We are starting a folding crop-spraying drone, an electric multirotor for spraying contractors and farm cooperatives whose fields are too wet, steep or small for a tractor. Plan for 40,000 a year.

It carries 40 litres (40 kg) and delivers up to 20 litres a minute. The operator must know the tank's contents to within one litre. The tank has to come out for cleaning without opening any electronics, and must stay in place if the aircraft ends up on its back.

Customers' charging stations take packs of 52.2 V and 30 Ah, so that rating is fixed. One pack must hover the fully laden aircraft for 7 minutes, and is changed by hand in the field.

The drone travels on a pickup bed. Folded, it may be 1.3 m long, 0.9 m wide and 1.0 m high. One person opens it without tools. Two people lift it, so with its battery but no liquid it may weigh 60 kg. Open, it may be 3.5 m wide, as our customers take off from farm tracks.

The loss of one motor with a full tank should end in a controlled landing. The landing gear must stand a 3 g touchdown on two feet, also with a full tank. Obstacles ahead must be sensed from 40 m.

It works outdoors from 0 to 45 °C in rain and chemical mist, and is hosed down every day. Dealers do the repairs, and changing a motor must need no soldering.

The works cost should stay below US$5,000 with one battery.

We machine, mould plastics, form sheet, wind coils and assemble electronics ourselves. Established suppliers provide forgings, castings, profiles, composites, rubber, glass, springs, gears and surface treatment.

The designer's answer:

**Lift from one pack**

The pack holds 52.2 × 30 = 1,566 Wh. If the aircraft weighs 52 kg with its battery, it takes off at 92 kg, or 903 N. Seven minutes with some charge left allows about 11.5 kW, because 1,566 Wh / 11.5 kW is 8.2 minutes.

That sets the rotor area. Four discs of 1,372 mm have 5.9 m² and need 7.1 kW in ideal hover (903^1.5 / √(2 × 1.225 × 5.9)). An overall efficiency of 0.62 gives the 11.5 kW. At 1.2 m the power rises to 13.1 kW and the reserve is gone.

Four single rotors would be the simplest, but losing one motor then means a crash. Eight rotors of equal total area in a ring need about 0.97 m each. They only just fit, at about 3.4 m, and bring eight arms to hinge, latch and open. I choose four arms with two rotors each, one above the other, turning opposite ways. Open, the aircraft is 3.10 m wide and 2.82 m long, and neighbouring discs clear each other by at least 40 mm, seen from above.

Each motor takes 1,440 W in hover. At an estimated 1,800 rpm that is at most 7.6 N m, and slightly less after losses. A bought outrunner of 48 rpm/V, rated at 7.5 N m with a 15 N m peak, drives the propeller directly. It needs 38 A for its rated torque (0.199 N m/A). A reducer would add wear and mass for nothing. Two 6805 bearings, 43 mm apart, carry 113 N of thrust against a static rating of about 2.6 kN.

There are 16 blades per aircraft, or 640,000 a year. Laid-up carbon would eat the cost aim, so the blades are moulded in PA6-GF30. They are solid, because an open, cored section would twist off its pitch. A neck 12.4 mm thick would leave voids if moulded in one shot, so a thin core goes in first and the blade is moulded over it.

**Getting it onto the pickup**

The arms must fold beside the body. If all four hinges sat at one height, the folded arms would collide. The side rails therefore rise 12° toward the tail, which puts the front hinges at 503 mm and the rear ones at 616 mm. With leaning hinge pins, the front arms fold back and down and the rear arms fold forward and up, so they pass each other. The front pods end at about 373 mm and the rear ones at about 755 mm. A blade reaches 644 mm from its pivot and swings in along an arm of 712 or 782 mm. The price is an order of opening: rear arms first, with their lower blades turned aside.

The arm is a bought carbon tube, 50 mm outside with a 2 mm wall. A rear arm lifts 226 N in hover. Where the tube leaves its root, 654 mm inboard of the rotor, that makes 148 N m / 3,480 mm³ = 42.5 MPa. At the hinge it is 177 N m. The bushes lie 43 mm apart, so each takes 4.1 kN, or 37 MPa on 10 × 11 mm. That is easy for steel-backed composite bushes, which bear about 250 MPa at rest.

To lock the arm, a screwed collar is slow and a plain spring pin leaves play that flight would hammer. I use a link and lever that hook over the arm root and go past centre against a rubber buffer. The buffer is adjusted until it loads the latch with about 800 N. Acting 82 mm from the hinge pin, that resists 66 N m, or 84 N fore and aft at a rear rotor, before the joint opens. A sprung catch holds the lever, and a sensor in the root bars the start if the lever is open.

**Frame and legs**

A one-piece cast frame would need a die for a part about 0.6 m long. Instead, two A380 castings are joined by extruded 6061-T6 rails of 76.2 × 25.4 × 2 mm. Tongues on the castings are bonded into the rails, with six M6 screws at each end. At this volume the forks, roots and motor mounts are die-cast too, with draft, even walls and machining only at seats and holes.

The landing gear is two bent 6061-T6 hoops of 28.6 × 1.6 mm tube. Three g on two feet is 1,354 N each. The front knee lies up to 108 mm from the foot, which gives 146 N m / 866 mm³ = 169 MPa, against a yield of about 240 MPa.

**Holding and weighing the liquid**

The tank is blow-moulded HDPE, which stands the chemicals and comes out of the mould as one hollow shell. A float would misread in a tilting aircraft, so the tank stands on three 50 kg load cells. Straps would upset the weighing. A toe under the front frame member and two ball lock pins at the rear hold the tank with play, and bear only when it lifts. Upside down, 44 kg pulls 432 N, of which each pin takes about 122 N. Its two HDPE ears see 122 / (2 × 6 × 3.4) = 3 MPa, and the toe's six ribs take the other 188 N at under 1 MPa. Warm HDPE yields at about 15 MPa.

Two magnetically driven pumps, which have no shaft seal to leak, feed a flow meter. A hose then runs through each rear arm to a spinning disc below the rotors, where the downwash carries the drops. The disc's lance hangs under a turning hub, so the motor spindles are fixed and hollow, with a 19 mm bore for hose and wires.

**Current, wires and water**

Hover draws about 225 A. The battery drops between two guides onto copper blades of 26 × 3 mm, at 2.9 A/mm², and latches. AWG10 pairs run inside rails and arm tubes to eight controllers in finned cases beside the motors. Grommets close the hinge windows, and the rear hoses slide in theirs as the arms fold. The control boards sit in the nose behind a cover with two screws. They are to be coated, which isn't in the model yet, and the modules have gasketed cast covers. Radars, cameras, valves and antennas are bought.

**Assembly and service**

Rails, frame castings and forks come first, then legs, nose tray and tail. Each arm is built on the bench with its harness and hung on one bolt. The bus bars' cover, battery guides, tank, nose hood and front cover follow. A motor is a tested unit held by four screws, and its leads end in bullet plugs. For cleaning, the battery comes out, one plug and two hose nuts are undone and two pins drawn. The tank then tilts nose down and lifts out with its pumps.

**Against the memo**

- Payload of 40 litres: the volume is to be confirmed by filling.
- Flow of 20 l/min: to be tested. The meter reads to 12 l/min a side. The valve's 5.5 mm bore passes 10 l/min at 7 m/s, so the pumps' head must first be set against the losses.
- Contents to one litre: to be tested in hover.
- Tank removal with the nose shut: met.
- Tank held upside down: met at rest by the sums. In a 3 g bounce a front shoe of 27 × 96 mm, like the rear ones, would bring the wall beside it near the limit of warm HDPE. The front one therefore has 42 × 125 mm, twice the area, with ribs from its cup to its rim. This needs a test.
- Seven minutes: not shown yet. The 8.2 by calculation empty the pack, and thin air at 45 °C leaves about 7.8. The efficiency of 0.62 has to be measured on one rotor pair, then flown; if it is lower, mass must come off.
- Pack rating and change by hand: met.
- Folded size: met, at about 1.12 × 0.75 × 0.90 m.
- Open width: met, at 3.10 m.
- Opening by one person without tools: met, in the fixed order.
- Mass: met, at 52 kg.
- Motor loss: to be tested. The remaining rotor would need about 2,550 rpm to carry its pair's share, and 2,505 is its unloaded ceiling at 52.2 V; with a fuller pack it is held to 2,500 for the blades' sake. The controller must ease the opposite pair and load the others. The thrust left on a sagging pack, and the balance in yaw, have to be worked out before that test.
- Landing at 3 g: the hoops hold by the sum above; sockets and clamps are to be tested.
- Obstacles at 40 m: the radar is rated to 50 m, to be tested over crops.
- Heat, rain and washing: to be tested.
- Motor change without soldering: met. The spray valves' wires pass through the spindles of the two lower rear motors, and soldered joints at the valves would tie those motors in. Each valve therefore has a socket, and the wires end in a two-pin plug that passes through the spindle.
- Works cost: not costed. It has to be set against the US$5,000 before tools are ordered.

The blades have the thinnest margin. I estimate that warm, wet nylon twists away at about 2,890 rpm, and a freshly charged pack (14 × 4.2 = 58.8 V) could drive an unloaded rotor to 2,822. The controllers therefore cap the speed at 2,500 rpm, and the blades need a spin test, warm and wet; if it shows too little margin, they need a stiffer and dearer compound. The forks' raw edges, and sharp corners within reach of the hands that open the arms, could cut. Every casting within that reach is therefore to be tumbled with abrasive stones after machining and before painting, at the price of one more operation, which the model doesn't specify yet. The stones are too big to enter the reamed holes. The rotor bearings' fit, draft on the castings, some sharp corners that the stones don't reach and one tight cable bend remain open; the model doesn't settle them. The draft must be put right before the dies are cut, the corners need radii, the cable a wider path, and the fit a sum for a hot bell.

design.py (build123d, millimetres) builds the pieces and their assembly, and ends with product, the parts list, where each made piece names the folder of its shop programs. Its other words: bodies: what moves as one, the first standing still; joins: how the copies of a body hold; joints: a tree, each at 0 in the pose drawn; stops: copies that meet at the end of a range; order: each copy with the way it comes from, and how far; show: about six seconds of the product at work; beside: lies by the product; limbs: a latch, tab or flap that bends as part of its piece; carries: the load of its use; yearly: how many are made in a year; spec: the ratings, loads, sizes and flows of such a product; drives: what moves each axis; tools: tool points with their payload; balances: it walks, flies, swims or balances; harnesses: wires and cables with their ends, holds and runs, cut to length. Part 1 of 5:

FILE: design.py
"""Folding coaxial crop spraying drone, folded for transport, with two spare batteries beside it.

x runs to the aircraft's left, y to its tail, z up; the origin lies on the floor amid the four feet.
"""
import functools
from collections import defaultdict
from math import acos, atan, cos, degrees, hypot, pi, radians, sin, sqrt, tan

from build123d import *


# ---------------------------------------------------------------- sizes
SIDES = (1, -1)
DRAFT = 1.5
PITCH = {2: 0.4, 2.5: 0.45, 3: 0.5, 4: 0.7, 5: 0.8, 6: 1.0, 8: 1.25, 10: 1.5, 14: 1.5}
CLEAR = {2: 2.4, 2.5: 2.9, 3: 3.4, 4: 4.5, 5: 5.5, 6: 6.6, 8: 8.4}
PILOT = {2.9: 2.3, 3.5: 2.8}  # pilot holes of the tapping screws

# Arms, left side: hinge point, lean of the hinge backward and inward, heading when open, fold, hinge to rotor axis,
# droop of the tube from square to its hinge, and roll of the pod about the tube
ARMS = {
    "front": dict(at=(250, -315, 503), back=3, inward=7.5, heading=-29, fold=119, length=712, droop=8, roll=4.5),
    "rear": dict(at=(244, 200, 616), back=10, inward=3.5, heading=42, fold=131, length=782, droop=0, roll=0),
}
ARM_OFFSET = 38  # hinge pin to tube axis
TUBE_D, TUBE_WALL, TUBE_START, TUBE_SHORT = 50, 2, 22, 112
PLUG_X, PLUG_D, PLUG_T, PLUG_HOLES = -190, TUBE_D - 2 * TUBE_WALL + 0.4, 6, [(14, (0, 0)), (10, (10.5, -10.5)), (2.6, (12, 12))]
SLIT, SEAL_T, SEAL_GAP = 0.2, 0.8, 0.65  # knife cuts that let a finished harness into a seal; flat gaskets, free and squeezed

# Hinge: x along the open arm, z along the pin
FORK_BACK, FORK_PLATE, FORK_GAP, FORK_HALF = -30, 7, 28, 35.3
FORK_BOLTS = [(y, z) for y in (6, -61) for z in (19, -19)]
FORK_WINDOW = (-29, 46, 34)  # middle, width and height of the cable way
GROMMET, GROMMET_T, GROMMET_HOLES = (FORK_WINDOW[1] + 0.2, FORK_WINDOW[2] + 0.2, 8), 6, [(14, (0, 5.5)), (12, (0, -8.5))]
PIN_D, PIN_LENGTH, PIN_THREAD, BUSH_D, BUSH_LENGTH, BUSH_FLANGE = 10, 70, 13, 12, 12, 1
SLEEVE_FROM, SLEEVE_TO, SLEEVE_R, KNUCKLE_R, GUSSET_GAP = 15, 128, 28.5, 12, 20.5
HEEL, TOE, STOP_R = (19, -6), (8, -66.5), 4  # the root's stops for the folded and the open arm
BUFFER_D, BUFFER_H, BUFFER_SQUEEZE = 13, 5, 0.8  # it loads the shut latch with about 800 N
BUFFER_STUD, BUFFER_LIFT = 12, 3  # it is screwed out until it has that squeeze, and locked by a thin nut
ROOT_BOLT_X, ROOT_BOSS = 83, 30.5  # the bolt across sleeve and tube
SENSOR_X, SENSOR_FACE, SENSOR_D, SENSOR_LENGTH = 96, -68.3, 4, 15  # it senses the foot of the shut lever
LAND_W, LAND_PROUD = 9, 0.3  # the shut lever stops on a land round the sensor
CATCH_X, CATCH_T, CATCH_HALF, CATCH_REACH, CATCH_BARB, CATCH_SWING = 132.6, 1.5, 18, 43.8, 2.6, 9  # the safety catch over the shut lever's tip
LATCH_PIN, LATCH_PIN_D, LINK_LENGTH, LEVER_NOSE, HOOK_X, HOOK_TIP = (25, -82), 5, 55, 18, 58, -88
LINK_BACK, LINK_SHUT, LEVER_SHUT = -11, 1.5, 3  # shut, the lever lies 3 degrees past centre
LATCH_PIN_SEAT, LATCH_PIN_RUN = LATCH_PIN_D - 0.03, LATCH_PIN_D + 0.1  # holes that hold a dowel pin, and that turn on it
FORK_MILLED, SOCKET_D = -19, TUBE_D + 0.2

# Rotor: heights from the middle of the pod
MOUNT_TOP, BASE_FLOOR = 56, 60
STATOR_D, STATOR_H, STATOR_BORE, STATOR_Z, SLOTS, POLES = 100, 33, 74, 67, 36, 42
RING_D, RING_BORE, RING_TOP = 108, 104, 105
BELL_D, BELL_DISC, BELL_TOP, BELL_FINS = 130, 112, 115, 30
BEARING_BORE, BEARING_D, BEARING_W = 25, 37, 7  # 6805
BEARING_Z, HUB_TOP, SPINDLE_BORE = 84, 134, 19
MOTOR_BOLTS = [(x, y) for x in (19, -19) for y in (19, -19)]
MOTOR_BOLT_SEAT, BASE_BOSS = 50, 71  # the motor is screwed on from inside its mount
LEAD_SLOT, LEAD_SLOT_X, LEAD_D, LEAD_PITCH = (9.4, 22, 4.5), -44.4, 5.4, 6.6
BLADE_SEAT, BLADE_PIVOT, BLADE_ROOT_H, BLADE_ROOT_R, WASHER_H, BLADE_SLEEVE_D = 119, 42, 13, 15, 1, 12
WASHER_SQUEEZE = 0.2  # each friction washer is this much thicker than its room
CLAMP_H, CLAMP_BOLT_Y, CLAMP_BORE, CLAMP_TOP = 5, 27, 35, 143
PROPELLER_D, UPPER_PITCH, LOWER_PITCH = 1372, 330, 381  # 54 x 13 and 54 x 15 inch
# Blade sections: span from the pivot, chord, thickness, share of the full pitch angle
BLADE_ROWS = [(18, 27, 12.4, 0), (36, 32, 12.4, 0.04), (70, 48, 11.5, 0.5), (120, 71, 10, 0.95), (190, 80, 8.6, 1), (300, 72, 7.2, 1),
              (420, 57, 5.6, 1), (540, 41, 4, 1), (PROPELLER_D / 2 - BLADE_PIVOT, 26, 2.4, 1)]
BLADE_STATIONS, BLADE_DROOP = 25, 26
# The blade's first shot: from where to where along the chord, its share of the thickness, its last station, its root plate, and the stations and
# points of the pips that stand on the second mould
CORE_REACH, CORE_FILL, CORE_END, CORE_ROOT, CORE_PIPS = (0.08, 0.78), 0.36, 16, (22, 12, 4.7), [(6, 3), (11, 2), (11, 4), (15, 3)]
SPINDLE_FOOT, SPINDLE_SEAT, SPINDLE_FLANGE, SPINDLE_TOP = 25.5, 25.44, (28, 3), 138  # its foot is pressed 0.06 tight into the base
SPINDLE_LEAD = (BEARING_Z - 2.5, BEARING_Z - 1)  # the taper from the foot down to the journal
JOURNAL_D, BEARING_SEAT = BEARING_BORE - 0.02, BEARING_D - 0.03  # the standing rings slide on; the turning rings sit in P7
GROOVE_D, GROOVE_W = 23.9, 1.3  # DIN 471 for a shaft of 25
LANCE_SPINDLE_TOP, LANCE_GROOVE = 174, (22.5, 164, 168)
SPACER_D, SPACER_BORE, SPACER_LENGTH = 36.8, 34.1, HUB_TOP - BEARING_Z - 2 * BEARING_W
WINDING_HEAD, BELL_SPIGOT = 4, 4

# Pod: x outward along the arm, z along the rotor axis
NECK_END, NECK_HALF, NECK_TOP, NECK_MILLED, MOUNT_SPLIT, DRUM_HALF = -181, 35.5, 28, -57, 0.25, 39
SADDLES, SADDLE_BOLT_Y, CROSS_BOLT_X = (-176.5, -118), 30, -147
DRUM_WALL, POST_AT, POST_TURN, POST_SIZE = 2.4, (28.9, 27.7), 45, (17, 5.8)  # each half's post is screwed to a slanted wall of the other's drum
POST_REACH, POST_BOLT_Z, POST_BOLTS = 13, 6.5, (4.5, -4.5)
ESC_X, ESC_LENGTH, ESC_WIDTH, ESC_ROOM, ESC_DEPTH, ESC_FINS = -116, 110, 56, 14, 17, 24
ESC_BOLTS = [(x, y) for x in (50, -50) for y in (23, -23)]
ESC_BOARD, ESC_BOARD_NOTCH, ESC_BOARD_Z, BOARD_T = (103, 50), (45, 18), 10.5, 1.6
ESC_BOARD_BOLTS = [(x, y) for x in (41, -41) for y in (21, -21)]
PHASE_SOCKETS, PHASE_SOCKET_H, ESC_INLET, ESC_LAMP_Y = [(45.5, y) for y in (9, 0, -9)], 9, (27.5, -13.9), 9
ESC_WINDOW, ESC_WINDOW_X = (47, 39), -88.5  # each controller's plugs and capacitors reach into the pod here
GUARD_R, GUARD_HALF, GUARD_BORE, GUARD_SEAT = 73, 69, 111.2, 47
GUARD_SCREWS = [(-31, 42), (-31, -42)]

# Lance, in the pod's frame
ATOMIZER_X, ATOMIZER_Z, ATOMIZER_D, ATOMIZER_H = -56, -386, 32, 40
COVER_D, FEED_X, DISC_D, ATOMIZER_BOLT_Y = 78, 27, 70, 10
LANCE_TOP, LANCE_FLOOR, LANCE_SEAT, VALVE_OUTLET = -145, -224, 4, -286
LANCE_SCREWS = [(12.5, -209), (-37, -248), (-27, -296), (-58, -308)]
PEG_HOLE, PEG_PLAY, SPINDLE_PEG_Z, MOTOR_PEG_Z, PEG_DEPTH = 4, 0.15, 155, 31, 2  # pegs in the shells key them to the spindle and the motor
HOSE_D, HOSE_BORE, FEED_HOSE_D, VALVE_INLET = 12, 8, 10, -200
HOLDER_EYE, HOLDER_TAB, TIE_MOUNT_H = (0, 11, 6.4), 2.4, 4.2

# Frame: y of each member's web and mouth, the way that it opens, its middle height, and the lean of its web
MEMBERS = {"front": dict(web=-365, mouth=-281, opens=1, z=505, lean=1), "rear": dict(web=235, mouth=164, opens=-1, z=610, lean=0)}
MEMBER_HALF, MEMBER_WALL, MEMBER_END_WALL = 46, 3, 6.5
END_RIB_X, END_RIB_T, END_RIB_H = 210, 4, 64  # the rib behind each rear fork's lower outer bolt
RAIL_X, RAIL_W, RAIL_H, RAIL_WALL, RAIL_SLOPE, RAIL_FRONT_Z = 156, 25.4, 76.2, 2, 12, 510
TONGUE_LENGTH, TONGUE_BOLTS = 64, [(10, 27.5), (32, 27.5), (54, 27.5), (10, -22), (32, -19.5), (54, -17)]
TONGUE_T, TONGUE_DRAFT = 6.7, 0.52  # as cast, at the mouth
SIGNAL_WAY, TAIL_WAY = (168, MEMBERS["front"]["web"], 512), (90, MEMBERS["rear"]["web"], 589)  # holes for cables in the webs
BUSHING_HOLE, BUSHING_BORE = 19, 16  # an arm's plug passes
BAY_Y, BAY_Z, GUIDE_TOP, GUIDE_SCREWS = 110, 406, 270, [(-34, 558), (20, 564.5), (-34, 614), (33, 609)]
KEY_HALF, KEY_H, KEY_PLAY = 10, 3, 0.3  # a key down each end of the battery runs in the track of a guide
BAY_LATCH_ROOT, BAY_LATCH_TOP = 234, 316  # the snap arm of the left guide; a thumb pushes its tip 6 outward to free the battery
BAR_Y, BAR_Z, BAR_T, BAR_BLADE_X, BAR_BLADE_W, BAR_TOP, BAR_END = 181, 620, 3.04, 25, 26, 686, 120.5
BAR_SCREWS, BAR_STUDS, NUT_TRAP, HOLDER_SCREWS = (13, 113.5), (31, 49, 67, 85, 102), 6.5, (93.5, -93.5)
SHROUD_FRONT, SHROUD_BACK, SHROUD_TOP, SHROUD_HALF, SHROUD_WALL, SHROUD_SCREW_X = 169, 186, 658, 43.5, 2.5, 125.5  # the cover of the bus bars
DATA_PLUG_W, DATA_PLUG_Z, FUSE_AT, FUSE_SIZE, FUSE_SCREWS = 14, (639, 646, 676), (30, 220), (34, 14, 16), (10, -10)
CELL_Y, FRONT_CELL_Y, CELL_H, CELL_BUTTON_R, CELL_SCREWS = 50, -308, 26, 7, (-38, -52)  # load cells, and the height of the tank over their seats
SHOE_SIZE, FRONT_SHOE_SIZE, SHOE_T, SHOE_CUP = (27, 96), (42, 125), 4, 8  # the tank stands on each cell's button in the cup of a shoe
SHOE_EAR, SHOE_EAR_X, SHOE_EAR_H = (3.8, 26, 1), 13, 20  # an ear of the shoe hangs on each side of the button
TANK_PIN_D, TANK_PIN_GRIP, TANK_PIN_TIP, TANK_PIN_BALL, TANK_PIN_OVER = 6, 30, 7, 2.2, 7  # a ball lock pin locks each rear shoe to its cell
TANK_PIN_Z, SHOE_EYE, CELL_EYE = -10, TANK_PIN_D + 0.1, TANK_PIN_D + 1.2  # the pin has play in the button, so that the weight stays on its crown
TOE_PLATE, TOE_REACH, TOE_WALL, TOE_RIBS, TOE_GAP = (100, 50), 16, 3, 6, 2  # the tank's toe reaches under the front member, clear of it
TANK_TILT = 4.5  # the tank goes in nose down, until its front shoe stands on its cell

# Landing gear: corners of the hoop in its own plane
LEG_D, LEG_WALL, LEG_BEND, LEG_LEAN, FOOT_X, FOOT_Y, FOOT_R, FOOT_W = 28.575, 1.6, 57, 7.7, 230, 324, 19.5, 26
HOOP = [(-374, 436), (-432, 122), (-392, 0), (-281, 0), (-160, 85), (160, 85), (281, 0), (424, 0), (242, 542)]
LEG_BOLTS, SOCKET_DEPTH, SOCKET_FLANGE = (16, 38), 48, 5
SOCKET_BOLTS = [(-18, 22), (-18, 48), (17, 44)]  # from the leg across, from the web inward
BRACE_D, BRACE_WALL, BRACE_END, BRACE_BOLT, BRACE_ANGLE, BRACE_H = 22.225, 1.5, 16.5, 45, 7.4, {"front": 258, "rear": 222}
CLAMP_BOLTS, CLAMP_FLANGE, CLAMP_BOSS, CLAMP_SPLIT = [(22, 25), (22, -24)], 3.5, 15, 0.2

# Tank: built square to the rails, about a point on its parting plane
TANK_AT, TANK_WALL, TANK_RADIUS, TANK_HALF, TANK_TOP, TANK_SUMP, TANK_DRAFT = (0, -130, 615), 2.6, 12, 205, 154, -375, 0.02
TANK_WAIST, SUMP_BACK, SUMP_FRONT = 146, -10, ((0, -275, 551), (0, -1, -0.02))
FILLER_X, FILLER_R, FILLER_BORE, FILLER_TOP, CAP_RIM, GASKET_T, STRAINER_T = 105, 52, 99, 186, 171, 3, 1
BAYONET_R, BAYONET_Z, BAYONET_HALF, LUG_HALF, CAP_TURN, VENT_R = 54.5, 177, 16.8, 14, 45, 8
METER_SEAT, METER_RING, METER_FACE, METER_END, METER_SCREW_X = 34, 41, 80, 95, 24
OUTLET_AT, STEM_LENGTH = (0, 24), 46  # on the sump's rear slope
FERRULE_R, FERRULE_RIM, FERRULE_Z, FERRULE_GAP, SCREEN_T = 25.25, 2.85, 29, 1.6, 2  # the tee's clamp joint, ISO 2852 flange 50.5
CAP_WIRE_D, CAP_WIRE_SPAN, CAP_WIRE_LEG, CAP_WIRE_TURN = 2, 40, 11, -100
CASING_R, CASING_FLOOR, CASING_FACE, PUMP_OUTLET_X, PUMP_LUG, PUMP_LEAD, PUMP_END = 21.5, 46.5, 66, 52, 33, 78, 150

# Nose: facets as (point, outward normal), mirrored in x
NOSE_SIDE = ((151, -540, 460), (1, -0.05, 0.02))
NOSE = [((0, -560, 571), (0, -0.218, 1)), ((149, -540, 548), (0.72, -0.17, 0.68)), NOSE_SIDE, ((151, -540, 460), (1, -0.05, -0.42)), ((0, 0, 418), (0, 0, -1)),
        ((0, -579, 555), (0, -1, 1)), ((0, -579, 555), (0, -1, -0.16)), ((72, -579, 555), (0.22, -1, -0.16)), ((0, -564, 461), (0, -1, -0.6)),
        ((72, -564, 461), (0.16, -1, -0.6)), ((0, -330, 0), (0, 1, 0))]
NOSE_WALL, NOSE_RADIUS, NOSE_SPLIT, NOSE_FLOOR, NOTCH_HALF = 2.5, 10, 462, 418, 86
NOSE_SEAM, NOSE_BACK, CHIN_BACK = ((0, -505, 418), (0, -1, -0.255)), ((0, -366, 462), (0, 1, 0.055)), ((0, -425, 418), (0, 1, -0.6))
SHELL_SCREWS, COVER_SCREW, CHIN_SCREWS = [(-418, 530), (-418, 478)], (-543, 532), [(60, -446), (108, -482)]
EAR_AT, EAR_SIZE, EAR_SCREWS = (-474, 494), (84, 52, 30), [(27, -3), (-27, -3)]
LAMP_AT, LAMP_WAY, LAMP_PITCH, LAMP_BOARD, LAMP_DEPTH = (109, -576, 540), (0.24, -1, 0), 29, (42, 18), 8
LAMP_SEAT = (9, 7)  # the board's ground copper lies on this post of the bezel
EYE_AT, EYE_RISE, EYE_D = (64, -532, 588), 20, 12
RADAR_AT, RADAR_R, RADAR_BAND, RADAR_H, RADAR_BOLT_R, RADOME_DISH = (0, -457, 608), 56.5, 23, 146, 24, 1.5
TRAY_Z, TRAY_FLOOR, TRAY_TOP, TRAY_BOLTS = 465, 468, 542, [(x, z) for x in (118, -118) for z in (495, 530)]
MAIN_BOARD, MAIN_BOARD_AT = (236, 118), (0, -437, 474)
MODULE_X, MODULE_Y, MODULE_SIZE, MODULE_EAR, MODULE_BOARD, MODULE_LIFT = (-70, 0, 70), 22, (64, 52, 20), 31, (56, 44), 8
MODULE_BOARD_BOLTS, STACK_Y, MODULE_WINDOW_Y = [(24, -9.5), (-24, -9.5)], -17, 15.8
MODULE_SEAL_T, MODULE_GAP, MODULE_EAR_TOP = 3, 2, 4.4  # the foam gasket is squeezed by a third when the cover stands on its feet
WINDOW_SEAL, WINDOW_SEAL_T, CELL_PLUG_X, TANK_PLUG_X = (60, 17, 2), 1.5, (-21, -13.4, -5.8), 12.5
LINK_SIZE, LINK_AT, LINK_PAD, LINK_PAD_T = (36, 22, 5), (0, -1.2), (34, 20), 4  # the radio's link module and its gap pad
BULKHEAD_Z, CELL_WAYS, CELL_WAY_Z, HOOD_SEAL, HOOD_SEAL_T = 543.5, (92, -92, 62), 556, (304, 22), 9  # the hood's rear wall and its foam strip
AERIAL_X, AERIAL_H = {"Radio": (-19.5, -6.5, 6.5, 19.5), "Avionics": (19, -19)}, 8.2  # SMA sockets
VISION_AT, VISION_POSTS, GIMBAL_AT, GIMBAL_CHEEKS = (0, -512, 414), (55, 5), (0, -511, 377), (-47, 33)
CAMERA_SCREW, STUB_FLAT = (-16, 0, -17), 5  # a set screw bears on a flat of the gimbal motor's stub
ANTENNA_AT, ANTENNA_LENGTH, ANTENNA_STUD, REAR_ANTENNA_X = (107, -441), 80, 28, (-74, 126)

# Tail
TAIL = [((0, 0, 702), (0, 0, 1)), ((95, 0, 702), (0.4, 0, 1)), ((184, 0, 658), (1, 0, 0.2)), ((0, 198, 658), (0, -1, 0.1)), ((0, 304, 658), (0, 1, 0.5)),
        ((184, 268, 658), (1, 1, 0.5)), ((0, 0, 630), (0, 0, -1))]
TAIL_RIM, TAIL_SCREW, SATELLITE_AT = 658, (70, 218), (146, 254, 701)
REAR_RADAR_X, REAR_RADAR_DROP = 88, 72

# Battery
PACK_W, PACK_T, PACK_FOOT, PACK_SEAM, PACK_TOP, PACK_WALL, STACK_T = 290, 92, 3, 277, 298, 2.5, 82
PACK_SCREWS, HANDLE_SCREW_X, VENT_Z, SOCKET_SEAT = [*[(x, z) for x in (135, -135) for z in (38, 110, 185)], (0, 265)], 108, 243, PACK_SEAM + 1
SPARES = [(602, -406), (800, -304)]
PACK_SOCKET_W, HANDLE_W, HANDLE_CAP_T = 92, 28, 2.5

LATCH_POSE = {("front", 1): 22, ("front", -1): -32, ("rear", 1): 36, ("rear", -1): 36}
ROTOR_POSE = {("front", 1): (-4.5, -12), ("front", -1): (4.5, -1), ("rear", 1): (0, 0), ("rear", -1): (-2, -1)}
BLADE_CLOSE, BLADE_SWING = 2.7, 210
END_MILL, FORK_SIDES = 19.05, (22, -91)
PAD_SIZE, PAD_AT, PAD_T, PAD_GAP = (34, 32), (-9, -6), 1.5, 1.15  # the gap pad is squeezed by a quarter
VALVE_NECK, DISC_SEAT, DISC_HUB = 14, -7, 8
BUMPER, BUMPER_H, BUMPER_WALL, BRACKET_BOLT, FOOT_BOLT, HOSE_CLIP_AT = 30, 25, 3, 17, 23.5, (110, -22)
GASKET_D, PUMP_RING, SEAM_GAP, PACK_BUTTON, HANDLE_T = (2 * FILLER_R + 1, 97.4), 62, 0.3, (0, -27), 4
MAIN_BOARD_BOLTS = [(x, -53) for x in (-111, -37, 37, 111)]
LINK_OPEN, LEVER_OPEN, LINK_SWING = -70, -124, {"front": (-86.8, 95), "rear": (-156, 95)}

# Electrics: the nets on the pins of each plug, from pin 1 on
VOLTS, HOVER_AMPS, PHASE_AMPS = 52.2, 28, 38  # into each of the eight controllers with a full tank, and in its motor's leads at rated torque
MOTOR_BUS, LOAD_BUS, LOCK_NETS = ["CAN1_H", "CAN1_L", "THROTTLE", "THROTTLE_RETURN"], ["GND", "CAN2_H", "CAN2_L"], ["+12V_LOCK", "GND", "LOCKED"]
CELL_NETS, CAMERA_NETS = ["+3V3", "GND", "WEIGHT_P", "WEIGHT_N"], ["+12V_CAM", *LOAD_BUS, "USB_DP", "USB_DM", "GND", "+12V_VISION"]
ARM_NAMES, THROTTLES = [f"{end} {side}" for end in ARMS for side in ("left", "right")], [f"MOTOR{k}" for k in range(1, 9)]
STACKS = {"Radio": ["+12V_RADIO", "+12V_RADIO", "GND", "GND", "LINK_UP", "LINK_DOWN", "GND", "GND", "USB_DP", "USB_DM", *["GND"] * 14],
          "Avionics": ["+5V", "+5V", "GND", "GND", "LINK_UP", "LINK_DOWN", "GND", "GND", "CAN1_H", "CAN1_L", "GND", *LOAD_BUS, "LAMPS_ON", "VBAT_SENSE", *THROTTLES],
          "Spray": ["+5V_SPRAY", "+12V", "VALVE_LEFT", "VALVE_RIGHT", "GND", *LOAD_BUS, *["GND"] * 10, *["VBAT"] * 6]}
LANCE_NETS = {f"rear {side}": [f"LANCE_{side.upper()}", *LOAD_BUS, "+12V", f"VALVE_{side.upper()}"] for side in ("left", "right")}
ARM_NETS = {arm: [*[net for motor in THROTTLES[2 * k:2 * k + 2] for net in (*MOTOR_BUS[:2], motor + "_OUT", "GND")], *LANCE_NETS.get(arm, [])] for k, arm in enumerate(ARM_NAMES)}
TANK_NETS = ["PUMP_LEFT", *LOAD_BUS, "PUMP_RIGHT", *LOAD_BUS, "+12V", *LOAD_BUS]
NOSE_PLUGS = {"supply": (110, 44), "front left arm": (92, -44), "front right arm": (-92, -44), "rear left arm": (62, -44), "rear right arm": (-62, -44), "front radar": (-20, -44),
              "rear radar": (20, -44), "cameras": (0, -52), "left lamp": (110, -36), "right lamp": (-110, -36), "gimbal": (-35, -42),
              "battery": (35, -42)}  # on the distribution board, J1 first


# ---------------------------------------------------------------- sketches and features
CUT, KEEP = Mode.SUBTRACT, Mode.INTERSECT
X, Y, Z = Vector(1, 0, 0), Vector(0, 1, 0), Vector(0, 0, 1)
ALONG_X = Plane.YZ  # sketches in (y, z), drawn along x
ALONG_Y = Plane.ZX  # sketches in (z, x), drawn along y
FLIP = Rot(180, 0, 0)


def outline(*corners):
    """A sketch through corners (x, y) or (x, y, radius)."""
    points, spans = [Vector(*c[:2]) for c in corners], []
    for k, corner in enumerate(corners):
        p = points[k]
        if len(corner) < 3 or not corner[2]:
            spans.append((p, None, p))
            continue
        u, v = (points[k - 1] - p).normalized(), (points[(k + 1) % len(points)] - p).normalized()
        half = acos(u.dot(v)) / 2
        reach, crown = corner[2] / tan(half), corner[2] * (1 / sin(half) - 1)
        spans.append((p + u * reach, p + (u + v).normalized() * crown, p + v * reach))
    edges = []
    for (start, middle, end), following in zip(spans, spans[1:] + spans[:1]):
        if middle is not None:
            edges.append(Edge.make_three_point_arc(start, middle, end))
        if (following[0] - end).length > 1e-6:
            edges.append(Edge.make_line(end, following[0]))
    return Face(Wire(edges))


def oblong_corners(length, width, radius=0, at=(0, 0)):
    return [(at[0] + i * length / 2, at[1] + j * width / 2, radius) for i, j in ((1, 1), (-1, 1), (-1, -1), (1, -1))]


def oblong(length, width, radius=0, at=(0, 0)):
    return outline(*oblong_corners(length, width, radius, at))


def disc(d, at=(0, 0)):
    return Face(Wire.make_circle(d / 2, Plane((at[0], at[1], 0))))


def hexagon(flats):
    return outline(*[(flats / sqrt(3) * cos(k * pi / 3), flats / sqrt(3) * sin(k * pi / 3)) for k in range(6)])


def mirror_corners(*corners):
    return [*corners, *[(c[0], -c[1], *c[2:]) for c in reversed(corners) if c[1]]]


def both_sides(*corners):
    """A sketch that is symmetric about x, from the corners of one side."""
    return outline(*mirror_corners(*corners))


def prism(sketch, z0, z1, draft=0.0, on=Plane.XY):
    """The sketch at z0, extruded to z1 and narrowing by the draft."""
    way = Z if z1 > z0 else -Z
    solid = Solid.extrude(Pos(0, 0, z0) * sketch, Z * (z1 - z0))
    if draft:
        flanks = [f for f in solid.faces() if abs(f.normal_at().Z) < 0.5]
        solid = solid.draft(flanks, Plane((0, 0, z0), z_dir=way), draft)
    return on * solid


def pad(sketch, z0, z1, draft=0.0, on=Plane.XY, mode=Mode.ADD):
    add(prism(sketch, z0, z1, draft, on), mode=mode)


def pocket(sketch, z0, z1, draft=0.0, on=Plane.XY):
    pad(sketch, z0, z1, draft, on, CUT)


def pad_both(sketch, half, draft=DRAFT, on=Plane.XY, mode=Mode.ADD):
    """Extruded to both sides of a parting plane."""
    for way in SIDES:
        pad(sketch, 0, way * half, draft, on, mode)


def round_body(*corners, on=Plane.XY):
    """Corners (r, z) revolved about z."""
    return on * Solid.revolve(Plane.XZ * outline(*corners), 360, Axis.Z)


def spin(*corners, on=Plane.XY, mode=Mode.ADD):
    add(round_body(*corners, on=on), mode=mode)


def tube(d, bore, z0, z1, on=Plane.XY, mode=Mode.ADD):
    spin((bore / 2, z0), (d / 2, z0), (d / 2, z1), (bore / 2, z1), on=on, mode=mode)


def slit(start, end, thickness):
    along = Vector(end) - Vector(start)
    pocket(oblong(along.length, SLIT, 0, (along.length / 2, 0)), 0, thickness, on=Plane(Vector(start), x_dir=along, z_dir=Z))


def cut_sheet(thickness, rim, holes=(), windows=(), slits=()):
    """A flat seal: its rim is a diameter or corners; holes are (diameter, place), windows corners, slits (start, end)."""
    with BuildPart() as part:
        pad(outline(*rim) if isinstance(rim, list) else disc(rim), 0, thickness)
        for sketch in (*[disc(*hole) for hole in holes], *[outline(*window) for window in windows]):
            pocket(sketch, 0, thickness)
        for ends in slits:
            slit(*ends, thickness)
    return part.part


def around(solid, count, mode=Mode.ADD):
    add([Rot(0, 0, 360 * k / count) * solid for k in range(count)], mode=mode)


def beyond(point, normal, size=2400):
    """All that lies on the far side of a plane."""
    return prism(oblong(size, size), 0, size, on=Plane(point, z_dir=normal))


def faceted(facets, radius=0.0, inset=0.0):
    """The body within facets (point, outward normal), mirrored in x, with rounded edges; with an inset, the room inside its wall."""
    body = Solid.make_box(2400, 2400, 2400, Plane((-1200, -1200, -1200)))
    for point, normal in facets:
        p, n = Vector(point), Vector(normal).normalized()
        for s in SIDES if abs(n.X) > 1e-9 else (1,):
            way = Vector(s * n.X, n.Y, n.Z)
            body = body.split(Plane(Vector(s * p.X, p.Y, p.Z) - way * max(radius, inset), z_dir=way), Keep.BOTTOM)
    return body.offset_3d([], radius - inset, kind=Kind.ARC) if radius > inset else body


def drilled(at, along, d, depth, **more):
    return dict(at=list(Vector(at)), along=list(Vector(along).normalized()), d=d, depth=depth, **more)


def tapped(at, along, size, depth):
    return drilled(at, along, round(size - PITCH[size] + 0.01, 1), depth + 3 * PITCH[size], tap=size, tap_depth=depth)


def reamed(at, along, d, depth, **more):
    return drilled(at, along, round(d - 0.3, 1), depth, ream=d, **more)


def drill(holes):
    """Holes as drill, tap, reamer and countersink leave them."""
    for h in holes:
        r, deep, on = h.get("ream", h["d"]) / 2, h["depth"], Plane(h["at"], z_dir=h["along"])
        mouth = [(h["tap"] / 2, -1), (h["tap"] / 2, h["tap_depth"]), (r, h["tap_depth"])] if "tap" in h else [(r, -1)]
        spin((0, -1), *mouth, (r, deep), (0, deep + 0.3 * h["d"]), on=on, mode=CUT)
        if sink := h.get("countersink"):
            spin((0, -0.2), (sink / 2 + 0.2, -0.2), (0, sink / 2), on=on, mode=CUT)


def point(frame, *xyz):
    return (frame * Pos(*xyz)).position


def way(frame, *xyz):
    return point(frame, *xyz) - frame.position


def frame_at(at, z_dir, x_dir=None):
    return Plane(at, x_dir=x_dir, z_dir=z_dir).location


# ---------------------------------------------------------------- where things lie
def mirrored(vector, side):
    return Vector(side * Vector(vector).X, Vector(vector).Y, Vector(vector).Z)


def fold_sense(end, side):
    """1 if that arm folds anticlockwise, seen from above."""
    return side * MEMBERS[end]["opens"]


def hinge_frame(end, side=1):
    """On the hinge pin: x along the open arm, z the way about which it folds."""
    arm = ARMS[end]
    left = Pos(arm["at"]) * Rot(-arm["back"], -arm["inward"], 0) * Rot(0, 0, arm["heading"])
    return frame_at(mirrored(arm["at"], side), mirrored(way(left, Z), side) * fold_sense(end, side), mirrored(way(left, X), side))


def hoop_frame(side=1):
    return frame_at((side * FOOT_X, 0, FOOT_R), (cos(radians(LEG_LEAN)), 0, side * sin(radians(LEG_LEAN))), Y)


def leg_line(end, side=1):
    """The top of a leg and the corner below it."""
    return [point(hoop_frame(side), *corner) for corner in (HOOP[:2] if end == "front" else HOOP[:-3:-1])]


def leg_frame(end, side=1):
    """On the top of a leg: z down along it, x outward."""
    top, knee = leg_line(end, side)
    return frame_at(top, knee - top, way(hoop_frame(side), Z) * side)


def brace_frame(end, side=1):
    """Where a brace meets a leg: y up the leg, x inward."""
    top, knee = leg_line(end, side)
    up = (top - knee).normalized()
    at = knee + up * ((point(hoop_frame(side), 0, BRACE_H[end]).Z - knee.Z) / up.Z)
    inward = (X * -side + up * (side * up.X)).normalized()
    return frame_at(at, inward.cross(up), inward)


def member_face(end, up):
    """A frame member's top (1) or underside (-1)."""
    m = MEMBERS[end]
    return (0, m["mouth"], m["z"] + up * MEMBER_HALF), (0, -m["opens"] * tan(radians(1)), up)


def member_web(end):
    m = MEMBERS[end]
    return (0, m["web"], m["z"]), (0, -m["opens"], -tan(radians(m["lean"])))


def onto(facet, start, along):
    """Where a line meets a facet."""
    p, n = Vector(facet[0]), Vector(facet[1])
    return Vector(start) + along * ((p - Vector(start)).dot(n) / along.dot(n))


def normal(facet):
    return Vector(facet[1]).normalized()


def shifted(facet, by):
    return Vector(facet[0]) + normal(facet) * by, facet[1]


def facing(facet):
    return facet[0], -Vector(facet[1])


def rail_height(y):
    return RAIL_FRONT_Z + (y - MEMBERS["front"]["mouth"]) * tan(radians(RAIL_SLOPE))


RAIL_Y = (MEMBERS["front"]["mouth"] + MEMBERS["rear"]["mouth"]) / 2
RAIL_LENGTH = (MEMBERS["rear"]["mouth"] - MEMBERS["front"]["mouth"] - 1) / cos(radians(RAIL_SLOPE))
TONGUE_X = RAIL_X + RAIL_WALL


def rail_frame(side):
    return Pos(side * (RAIL_X + RAIL_W / 2), RAIL_Y, rail_height(RAIL_Y)) * Rot(RAIL_SLOPE, 0, 0)


def on_tongue(end, out, up):
    """y and z of a point so far out of a member's mouth, and so far off the rail's middle."""
    m = MEMBERS[end]
    return m["mouth"] + m["opens"] * out, rail_height(m["mouth"]) + m["opens"] * up


def socket_bolts(end, side):
    m, x = MEMBERS[end], leg_line(end)[0].X
    return [onto(member_face(end, -1), (side * (x + across), m["web"] + m["opens"] * inward, 0), Z) for across, inward in SOCKET_BOLTS]


def nose_side(side, y, z, inset=0.0):
    """On the nose's flank: z outward, x level."""
    out = mirrored(normal(NOSE_SIDE), side)
    return frame_at(mirrored(onto(NOSE_SIDE, (0, y, z), X), side) - out * inset, out, Z.cross(out))


def lamp_frame(side):
    out = mirrored(LAMP_WAY, side)
    return frame_at(mirrored(LAMP_AT, side), out, Z.cross(out))


def into(frame, hole, *sizes, **more):
    """A hole that starts at a frame and runs against its z."""
    return hole(frame.position, -way(frame, Z), *sizes, **more)


EYE_WAY = Vector(0, -cos(radians(EYE_RISE)), sin(radians(EYE_RISE)))
RADAR_BOLTS = [(RADAR_BOLT_R * cos(radians(a)), RADAR_BOLT_R * sin(radians(a))) for a in (30, 150, 270)]
TANK = Pos(TANK_AT) * Rot(RAIL_SLOPE, 0, 0)
REAR_CELL = point(TANK.inverse() * rail_frame(1), 0, CELL_Y, RAIL_H / 2 + CELL_H)
TANK_SHOULDER = REAR_CELL.Z - TANK_DRAFT * REAR_CELL.Y  # the shoulders lie on the rear load cells
SUMP_SLOPE = tan(radians(45 - RAIL_SLOPE))
PUMPS = Pos(point(TANK, *OUTLET_AT, TANK_SUMP + SUMP_SLOPE * OUTLET_AT[1])) * Rot(45, 0, 0) * Pos(0, 0, -STEM_LENGTH)


# ---------------------------------------------------------------- rotor
BASE_HOLES = [tapped((*at, MOUNT_TOP), Z, 5, 9.4) for at in MOTOR_BOLTS]


def make_motor_base(raw=False):
    seat, stator_top = STATOR_BORE / 2, STATOR_Z + STATOR_H
    with BuildPart() as part:
        spin((12.1, MOUNT_TOP), (51, MOUNT_TOP), (50.8, BASE_FLOOR), (39, BASE_FLOOR), (38.8, STATOR_Z + 0.4), (seat + 0.9, STATOR_Z + 0.4),
             (seat + 0.4, stator_top), (34.8, stator_top), (34, BASE_FLOOR, 1), (16.8, BASE_FLOOR, 1), (16.2, BEARING_Z - 5),
             (14.4, BEARING_Z - 3.5), (14.3, BEARING_Z + 0.4), (11.6, BEARING_Z + 0.4))
        around(Rot(0, 0, 45) * prism(both_sides((35.5, 4.8), (hypot(*MOTOR_BOLTS[0]) - 4.8, 4.8, 4.7)), BASE_FLOOR, BASE_BOSS, 3), len(MOTOR_BOLTS))
        for at in MOTOR_BOLTS:
            pocket(disc(3.7, at), MOUNT_TOP, MOUNT_TOP + 11, 2)
        pocket(oblong(*LEAD_SLOT, (LEAD_SLOT_X, 0)), BASE_FLOOR, MOUNT_TOP, 2)
        if not raw:
            tube(90, STATOR_BORE - 0.04, STATOR_Z, stator_top + 1, mode=CUT)  # bonded seat of the stator
            spin((0, MOUNT_TOP - 1), (SPINDLE_SEAT / 2, MOUNT_TOP - 1), (SPINDLE_SEAT / 2, BEARING_Z), (16, BEARING_Z), (16, BEARING_Z + 1),
                 (0, BEARING_Z + 1), mode=CUT)
            drill(BASE_HOLES)
    return part.part


LANCE_SPINDLE_HOLES = [drilled((0, s * JOURNAL_D / 2, SPINDLE_PEG_Z), -Y * s, PEG_HOLE, 5) for s in SIDES]  # the press's jig clocks the spindle by these


def spindle(top):
    """The fixed hollow axle, with a DIN 471 groove above the outer bearing."""
    r, foot = JOURNAL_D / 2, MOUNT_TOP - SPINDLE_FLANGE[1]
    with BuildPart() as part:
        spin((SPINDLE_BORE / 2, foot), (SPINDLE_FLANGE[0] / 2, foot), (SPINDLE_FLANGE[0] / 2, MOUNT_TOP), (SPINDLE_FOOT / 2, MOUNT_TOP),
             (SPINDLE_FOOT / 2, SPINDLE_LEAD[0]), (r, SPINDLE_LEAD[1]), (r, top - 0.6), (r - 0.6, top), (SPINDLE_BORE / 2, top))
        tube(30, GROOVE_D, HUB_TOP, HUB_TOP + GROOVE_W, mode=CUT)
        if top > LANCE_GROOVE[2]:
            tube(30, *LANCE_GROOVE, mode=CUT)
            drill(LANCE_SPINDLE_HOLES)
    return part.part


def make_motor_spindle():
    return spindle(SPINDLE_TOP)


def make_lance_spindle():
    return spindle(LANCE_SPINDLE_TOP)


def make_spindle_plug():
    r = SPINDLE_BORE / 2 + 0.15  # soft, and a little larger than the bore
    with BuildPart() as part:
        spin((0, 0), (r, 0), (r, -7), (r - 0.8, -9), (0, -9))
    return part.part


def make_lead_grommet():
    """It seals the three leads where they pass the motor's base and the mount."""
    length, width, radius = LEAD_SLOT
    with BuildPart() as part:
        pad(oblong(length + 0.2, width + 0.2, radius), MOUNT_TOP - 3.5, BASE_FLOOR)
        for k in (-1, 0, 1):
            pocket(disc(LEAD_D, (0, k * LEAD_PITCH)), MOUNT_TOP - 3.5, BASE_FLOOR)
    return part.part


def make_motor_stator():
    top, tip = STATOR_Z + STATOR_H, STATOR_D / 2
    with BuildPart() as part:
        tube(81, STATOR_BORE, STATOR_Z, top)
        around(prism(both_sides((40, 1.5), (tip - 1.6, 1.5), (tip - 1.2, 3.4), (tip - 0.1, 3.4)), STATOR_Z, top), SLOTS)  # teeth
        around(prism(oblong(7, 6.2, 0, (44.3, 0)), STATOR_Z - WINDING_HEAD, top + WINDING_HEAD), SLOTS)  # coils
    return part.part


def make_motor_rotor():
    with BuildPart() as part:
        tube(RING_D, RING_BORE, STATOR_Z - 1, RING_TOP)
        around(prism(oblong(2, 6.4, 0, (STATOR_D / 2 + 1.4, 0)), STATOR_Z, STATOR_Z + STATOR_H), POLES)  # magnets
    return part.part


BELL_HOLES = [*[tapped((s * BLADE_PIVOT, 0, BLADE_SEAT), -Z, 8, 16) for s in SIDES], *[tapped((0, s * CLAMP_BOLT_Y, HUB_TOP), -Z, 5, 11) for s in SIDES]]


def make_rotor_bell(raw=False):
    rim, lip, spigot = BELL_D / 2, BEARING_Z - 3, RING_TOP - BELL_SPIGOT
    with BuildPart() as part:
        spin((16.6, lip), (21, lip), (21.8, BELL_DISC, 1.5), (49.3, BELL_DISC), (49.7, spigot), (RING_BORE / 2 + 0.4, spigot), (RING_BORE / 2 + 0.5, RING_TOP - 0.4),
             (RING_D / 2 - 0.2, RING_TOP - 0.4), (RING_D / 2, BELL_DISC), (rim, BELL_DISC), (rim, BELL_TOP), (22.6, BELL_TOP), (22, HUB_TOP + 0.4),
             (18.2, HUB_TOP + 0.4), (17.6, BEARING_Z + 0.4), (16.8, BEARING_Z + 0.4))
        around(Rot(0, 0, 6) * prism(oblong(11.5, 2, 0, (rim - 6.25, 0)), BELL_DISC, RING_TOP + 0.5, 2), BELL_FINS)  # cooling fan
        for s in SIDES:
            pad(disc(2 * BLADE_ROOT_R, (s * BLADE_PIVOT, 0)), BELL_TOP, BLADE_SEAT, 10)
            pad(oblong(19, 15, 4, (s * (BLADE_PIVOT + 2), 0)), BELL_DISC, RING_TOP + 1, 3)
            pocket(disc(6.2, (s * BLADE_PIVOT, 0)), BLADE_SEAT, RING_TOP, 1)
            pad(oblong(10.6, 13, 5, (0, s * (CLAMP_BOLT_Y - 1.2))), BELL_TOP, HUB_TOP + 0.4, DRAFT)
            pocket(disc(3.7, (0, s * CLAMP_BOLT_Y)), HUB_TOP + 0.4, HUB_TOP - 11, 2)
        if not raw:
            spin((0, BEARING_Z), (BEARING_SEAT / 2, BEARING_Z), (BEARING_SEAT / 2, HUB_TOP - 0.5), (BEARING_SEAT / 2 + 0.5, HUB_TOP), (36, HUB_TOP), (36, HUB_TOP + 1),
                 (0, HUB_TOP + 1), mode=CUT)  # seat of two 6805 bearings
            tube(RING_D + 2, RING_BORE - 0.04, spigot - 1, RING_TOP, mode=CUT)  # bonded seat of the magnet ring
            drill(BELL_HOLES)
    return part.part


def make_bearing_spacer():
    with BuildPart() as part:
        tube(SPACER_D, SPACER_BORE, 0, SPACER_LENGTH)
    return part.part


def make_blade_clamp():
    tip = BLADE_PIVOT + BLADE_ROOT_R - 1
    with BuildPart() as part:
        pad(both_sides((tip, 11, 10), (22, 19, 6), (7, 34, 7), (-7, 34, 7), (-22, 19, 6), (-tip, 11, 10)), HUB_TOP, HUB_TOP + CLAMP_H, 6)
        pad(disc(43), HUB_TOP + CLAMP_H, CLAMP_TOP, 6)
        pocket(disc(CLAMP_BORE + 0.3), HUB_TOP, CLAMP_TOP, 1)
        for s in SIDES:
            pocket(disc(CLEAR[8] + 0.3, (s * BLADE_PIVOT, 0)), HUB_TOP, CLAMP_TOP, 2)
            pocket(disc(CLEAR[5] + 0.3, (0, s * CLAMP_BOLT_Y)), HUB_TOP, CLAMP_TOP, 2)
    return part.part


def make_hub_cap():
    plug = CLAMP_BORE / 2 + 0.25  # soft, and a little larger than its seat
    with BuildPart() as part:
        spin((0, 5), (12, 4.6, 20), (21, 2), (21, 0), (plug, 0), (plug, -3.4), (plug - 0.7, -4), (plug - 2, -4), (plug - 2.2, 1.6), (0, 2.8))
    return part.part


def blade_stations():
    """Sections at even steps, on a smooth curve through the rows."""
    first, last = BLADE_ROWS[0][0], BLADE_ROWS[-1][0]
    rates = [[(v - u) / (b[0] - a[0]) for u, v in zip(a, b)] for a, b in zip(BLADE_ROWS, BLADE_ROWS[1:])]
    slopes = [rates[0], *([2 * p * q / (p + q) if p * q > 0 else 0 for p, q in zip(a, b)] for a, b in zip(rates, rates[1:])), rates[-1]]
    stations = []
    for i in range(BLADE_STATIONS):
        span = first + (last - first) * i / (BLADE_STATIONS - 1)
        k = sum(row[0] <= span for row in BLADE_ROWS[1:-1])
        h = BLADE_ROWS[k + 1][0] - BLADE_ROWS[k][0]
        t = (span - BLADE_ROWS[k][0]) / h
        stations.append([(1 + 2 * t) * (1 - t) ** 2 * a + t * (1 - t) ** 2 * h * p + t * t * (3 - 2 * t) * b + t * t * (t - 1) * h * q
                         for a, b, p, q in zip(BLADE_ROWS[k], BLADE_ROWS[k + 1], slopes[k], slopes[k + 1])])
    return stations


def blade_section(row, pitch, hand, core=False):
    """Points along the mean line of a section of the blade or its core, from the leading edge back, each with half the thickness there."""
    span, chord, thick, share = row
    (start, end), fill = (CORE_REACH, CORE_FILL) if core else ((0, 1), 1)
    angle, camber = share * atan(pitch / (2 * pi * (span + BLADE_PIVOT))), 0.045 * chord * share
    fullness = [(start + t * (end - start), f) for t, f in ((0, 0), (0.04, 0.5), (0.14, 0.85), (0.32, 1), (0.55, 0.88), (0.8, 0.5), (1, 0))]
    droop = BLADE_DROOP * (span / BLADE_ROWS[-1][0]) ** 2
    return [(Vector(span, hand * (0.5 - t) * chord * cos(angle), (0.5 - t) * chord * sin(angle) + 4 * camber * t * (1 - t) - droop), 0.5 + f * (fill * thick - 1) / 2)
            for t, f in fullness]

def blade_sections(pitch, hand, core=False):
    return [blade_section(row, pitch, hand, core) for row in blade_stations()[:CORE_END + 1 if core else None]]


@functools.cache
def blade_body(pitch, hand, core=False):
    """hand: 1 turns anticlockwise seen from above."""
    sections, faces = blade_sections(pitch, hand, core), []
    for section in sections:
        back, face = ([p + Z * s * half for p, half in section] for s in SIDES)
        curves = [Edge.make_spline(side, parameters=[0, 0.08, 0.18, 0.35, 0.57, 0.8, 1]) for side in (back, face)]
        faces.append(Face(Wire([curves[0], Edge.make_line(back[-1], face[-1]), curves[1], Edge.make_line(face[0], back[0])])))
    reach, r, high = CORE_ROOT if core else (24, BLADE_ROOT_R, BLADE_ROOT_H)
    with BuildPart() as part:
        loft(faces)
        pad_both(both_sides((reach, r - 1, 3), (-r, r, r - 3)), high / 2, 0.6)
        for station, k in CORE_PIPS if core else ():
            at, half = sections[station][k]
            pad(oblong(6, 2.5), -half / CORE_FILL - 1, half / CORE_FILL + 1, on=Plane(at))
    return part.part


def whole_blade(pitch, hand):
    with BuildPart() as part:
        add(blade_body(pitch, hand))
        pad_both(disc(BLADE_SLEEVE_D + 0.2), BLADE_ROOT_H / 2, -0.6, mode=CUT)
    return part.part


def blade(pitch, hand, core=False):
    """The blade is solid, for a slotted one would twist off its pitch."""
    # It is moulded over a core of the same nylon, which fuses with it, so that no shot is thick enough to leave voids in the neck
    with BuildPart() as part:
        add(whole_blade(pitch, hand))
        add(blade_body(pitch, hand, True), mode=KEEP if core else CUT)
    return part.part


def make_upper_blade_ccw():
    return blade(UPPER_PITCH, 1)


def make_upper_blade_cw():
    return blade(UPPER_PITCH, -1)


def make_lower_blade_ccw():
    return blade(LOWER_PITCH, 1)


def make_lower_blade_cw():
    return blade(LOWER_PITCH, -1)


def make_upper_blade_core_ccw():
    return blade(UPPER_PITCH, 1, core=True)


def make_upper_blade_core_cw():
    return blade(UPPER_PITCH, -1, core=True)


def make_lower_blade_core_ccw():
    return blade(LOWER_PITCH, 1, core=True)


def make_lower_blade_core_cw():
    return blade(LOWER_PITCH, -1, core=True)


# ---------------------------------------------------------------- pod
DRUM_FLANK = DRUM_HALF - (GUARD_SCREWS[0][1] - MOUNT_SPLIT) * tan(radians(DRAFT))
POST = Pos(POST_AT) * Rot(0, 0, -POST_TURN)
POST_FACE = FLIP * POST * Rot(-90 - DRAFT, 0, 0)  # the other half's post lies against it; the two seats form a V that locates the halves
POST_SEATS = [POST_FACE * Pos(x, POST_BOLT_Z, 0) for x in POST_BOLTS]
MOUNT_HOLES = [*[into(seat * Pos(0, 0, DRUM_WALL), drilled, CLEAR[4], DRUM_WALL + 1) for seat in POST_SEATS],
               *[into(FLIP * seat, tapped, 4, POST_SIZE[1] + 2) for seat in POST_SEATS],
               *[drilled((x, SADDLE_BOLT_Y, NECK_TOP), -Z, CLEAR[4], NECK_TOP + 1) for x in SADDLES],
               *[tapped((x, -SADDLE_BOLT_Y, MOUNT_SPLIT), Z, 4, 9) for x in SADDLES],
               *[tapped((ESC_X + x, s * NECK_HALF, z), -Y * s, 3, 8) for x, z in ESC_BOLTS if z > 0 for s in SIDES],
               *[drilled((GUARD_SCREWS[0][0], s * DRUM_FLANK, GUARD_SCREWS[0][1]), -Y * s, PILOT[3.5], 6) for s in SIDES]]


def mount_body():
    with BuildPart() as part:
        pad(both_sides((-30, NECK_HALF + 1.2), (NECK_END - 1, NECK_HALF + 1.2)), MOUNT_SPLIT, NECK_TOP, DRAFT)
        pad(both_sides((40, 20, 8), (21, DRUM_HALF, 8), (-39, DRUM_HALF, 4), (-54, 13, 8)), MOUNT_SPLIT, MOUNT_TOP, DRAFT)
    return part.part


def make_mount_half(raw=False):
    """Two of these clamp the arm tube between them, and carry a motor each. Screwed together at the drum, they take thrust and hub moments as one box."""
    body = mount_body()
    with BuildPart() as part:
        add(body)
        pocket(both_sides((37.8, 18.8, 6), (20, DRUM_HALF - DRUM_WALL, 6), (-37.6, DRUM_HALF - DRUM_WALL, 2), (-51.8, 12.4, 6)), 0, MOUNT_TOP - 3.5, DRAFT)
        for start, end in ((SADDLES[0] + 3.5, SADDLES[1] - 3.8), (SADDLES[1] + 3.8, -30)):
            pocket(oblong(end - start, 62.4, 2, ((start + end) / 2, 0)), 0, NECK_TOP - 2.5, DRAFT)
        post = POST * prism(oblong(POST_SIZE[0], 2 * POST_SIZE[1], 1.5), -POST_REACH, MOUNT_TOP - 1, -0.6)
        lead_in = POST * beyond((0, -1.2, -POST_REACH), (0, 1, -0.6))
        add([post.intersect(body).solid(), post.cut(FLIP * POST_FACE * beyond((0, 0, 0), Z), beyond(Z * MOUNT_SPLIT, Z), lead_in).solid()])
        for at in MOTOR_BOLTS:
            pad(disc(12, at), MOUNT_TOP - 3.5, MOTOR_BOLT_SEAT, 5)
            pocket(disc(CLEAR[5] + 0.3, at), MOTOR_BOLT_SEAT, MOUNT_TOP, 2)
        pocket(disc(TUBE_D), NECK_END - 2, SADDLES[1] + 6, on=ALONG_X)
        pocket(oblong(ESC_WINDOW[0], 80, 0, (ESC_WINDOW_X, 0)), 0, ESC_WINDOW[1] / 2, 3)  # windows to the controllers
        pocket(disc(SPINDLE_FLANGE[0] + 0.4), MOUNT_TOP - 4, MOUNT_TOP, 2)  # pilot of the motor
        pocket(oblong(*LEAD_SLOT, (LEAD_SLOT_X, 0)), MOUNT_TOP - 4, MOUNT_TOP, 2)
        pocket(disc(CLEAR[5] + 0.2, (CROSS_BOLT_X, 0)), NECK_TOP, NECK_TOP - 3, 2)
        if not raw:
            for s in SIDES:
                pocket(oblong(200, END_MILL, END_MILL / 2 - 0.01, (NECK_MILLED + END_MILL / 2 - 100, s * (NECK_HALF + END_MILL / 2))), 0, NECK_TOP + 0.5)
            drill(MOUNT_HOLES)
    return part.part


WINDOW_ENDS = [ESC_WINDOW_X + s * ESC_WINDOW[0] / 2 for s in SIDES]
DRUM_SEAL_EDGES = ([(WINDOW_ENDS[0], NECK_HALF), (-41, NECK_HALF), (-38, DRUM_HALF), (23.4, DRUM_HALF, 8), (40, 22.4, 8)],
                   [(WINDOW_ENDS[0], 31.2), (-39, 31.2), (-36, DRUM_HALF - 4), (21.7, DRUM_HALF - 4, 2), (36, 20.7, 2)])
DRUM_SEAL = dict(thickness=SEAL_T, rim=mirror_corners(*DRUM_SEAL_EDGES[0]) + mirror_corners(*DRUM_SEAL_EDGES[1])[::-1])
SADDLE_SEAL = dict(thickness=SEAL_T, rim=[(WINDOW_ENDS[1], NECK_HALF), (NECK_END - 1, NECK_HALF), (NECK_END - 1, TUBE_D / 2), (WINDOW_ENDS[1], TUBE_D / 2)],
                   holes=[(CLEAR[4], (x, SADDLE_BOLT_Y)) for x in SADDLES])
CONTROLLER_GASKET = dict(thickness=SEAL_T, rim=oblong_corners(ESC_LENGTH, ESC_WIDTH, 4), holes=[(CLEAR[3], at) for at in ESC_BOLTS],
                         windows=[oblong_corners(*ESC_WINDOW, 1, (ESC_WINDOW_X - ESC_X, 0))])


def make_drum_seal():
    """With the two saddle seals it fills the split between the mount's halves."""
    return cut_sheet(**DRUM_SEAL)


def make_saddle_seal():
    return cut_sheet(**SADDLE_SEAL)


def make_controller_gasket():
    return cut_sheet(**CONTROLLER_GASKET)


ESC_CASE_HOLES = [*[tapped((*at, ESC_BOARD_Z), Z, 2.5, 5.2) for at in ESC_BOARD_BOLTS],
                  *[drilled((-ESC_LENGTH / 2, s * ESC_LAMP_Y, 7), X, 6, 3) for s in SIDES]]  # the arm lamp shines through these into its lens


def make_controller_case(raw=False):
    with BuildPart() as part:
        pad(oblong(ESC_LENGTH, ESC_WIDTH, 4), 0, ESC_DEPTH, DRAFT)
        pocket(both_sides((53, 19, 1), (46, 19, 1), (46, 26, 1), (-46, 26, 1), (-46, 19, 1), (-53, 19, 1)), 0, ESC_ROOM, 2)
        pad(oblong(PAD_SIZE[0] + 1, PAD_SIZE[1] + 1, 3, PAD_AT), ESC_ROOM, ESC_BOARD_Z + PAD_GAP, 3)  # takes the heat of the power stage
        for x in range(-40, 41, 8):
            pad(oblong(3, ESC_WIDTH - 2, 1, (x, 0)), ESC_DEPTH, ESC_FINS, 4)
        for at in ESC_BOARD_BOLTS:
            pad(disc(7, at), ESC_ROOM, ESC_BOARD_Z, 3)
            pad(disc(6, at), ESC_DEPTH, ESC_DEPTH + 2.5, 4)
        for at in ESC_BOLTS:
            pocket(disc(CLEAR[3] + 0.6, at), 0, ESC_DEPTH, 1)
        if not raw:
            drill(ESC_CASE_HOLES)
    return part.part


def make_arm_lamp_lens():
    with BuildPart() as part:
        pad(oblong(ESC_FINS - 1, ESC_WIDTH - 2, 4), 0, 11, 4)
        fillet(part.edges().group_by(Axis.Z)[-1], 2.5)
        for start, end in ((-9.5, 2), (4, 9.5)):  # the rib between them is bonded to the case's end, like the rim
            pocket(oblong(end - start, ESC_WIDTH - 12, 2, ((start + end) / 2, 0)), 0, 9, 4)
    return part.part


THERMAL_PAD = dict(thickness=PAD_T, rim=oblong_corners(*PAD_SIZE, 2))


def make_thermal_pad():
    return cut_sheet(**THERMAL_PAD)


def bare_board(size, holes, d):
    with BuildPart() as part:
        pad(oblong(*size), 0, BOARD_T)
        for at in holes:
            pocket(disc(d, at), 0, BOARD_T)
    return part.part


def make_controller_board():
    with BuildPart() as part:
        add(bare_board(ESC_BOARD, ESC_BOARD_BOLTS, 2.7))
        for x, y, _ in oblong_corners(*[2 * side + 20 for side in ESC_BOARD_NOTCH]):  # clear of the case's screws
            pocket(oblong(20, 20, 0, (x, y)), 0, BOARD_T)
    return part.part


def guard_body(side):
    """The twelve-sided foam barrel."""
    facets = [((0, 0, up * GUARD_HALF), (0, side * 0.02, up)) for up in SIDES]
    for angle in range(-75, 76, 30):
        out = Vector(cos(radians(angle)), sin(radians(angle)))
        facets += [(out * GUARD_R, out), (out * GUARD_R + Z * 36, out + Z * 0.42), (out * GUARD_R - Z * 16, out - Z * 0.22)]
    return faceted(facets, 3)


def pod_guard(side):
    with BuildPart() as part:
        add(guard_body(side))
        add(beyond((0, 0, 0), Y * side), mode=KEEP)
        pocket(disc(GUARD_BORE), -80, 80)
        pocket(oblong(2 * NECK_TOP + 3, 80, 0, (0, -70)), 0, side * (NECK_HALF + 2), 1, ALONG_Y)
        pocket(oblong(2 * NECK_TOP + 3, 60, 0, (0, ESC_X + ESC_LENGTH / 2 - 28)), 0, side * 70, 1, ALONG_Y)
        for x, z in GUARD_SCREWS:
            pad(disc(14, (z, x)), side * 53, side * (DRUM_FLANK + 0.1), 3, ALONG_Y)
            pocket(disc(4, (z, x)), side * 36, side * GUARD_SEAT, -1, ALONG_Y)
            pocket(disc(9, (z, x)), side * GUARD_SEAT, side * 76, -2, ALONG_Y)
    return part.part


def make_pod_guard_left():
    return pod_guard(1)


def make_pod_guard_right():
    return pod_guard(-1)


# ---------------------------------------------------------------- lance and atomizer
BARREL = Plane((ATOMIZER_X, 0, ATOMIZER_Z))


def lance_body(side):
    with BuildPart() as part:
        spin((0, LANCE_TOP + 1), (17.5, LANCE_TOP), (17.2, -168), (15.5, -170), (15.5, -186), (21, -198), (21, LANCE_FLOOR + 1), (0, LANCE_FLOOR))
        spin((0, 66), (20.5, 63, 4), (20.5, 1.2), (0, 0.2), on=BARREL)
        pad(outline((-194, -13), (-204, -32, 8), (-290, -65, 8), (-334, -72), (-334, -36, 8), (-300, -17, 8), (-226, -17)), 0, side * 14, 10, ALONG_Y)
    return part.part
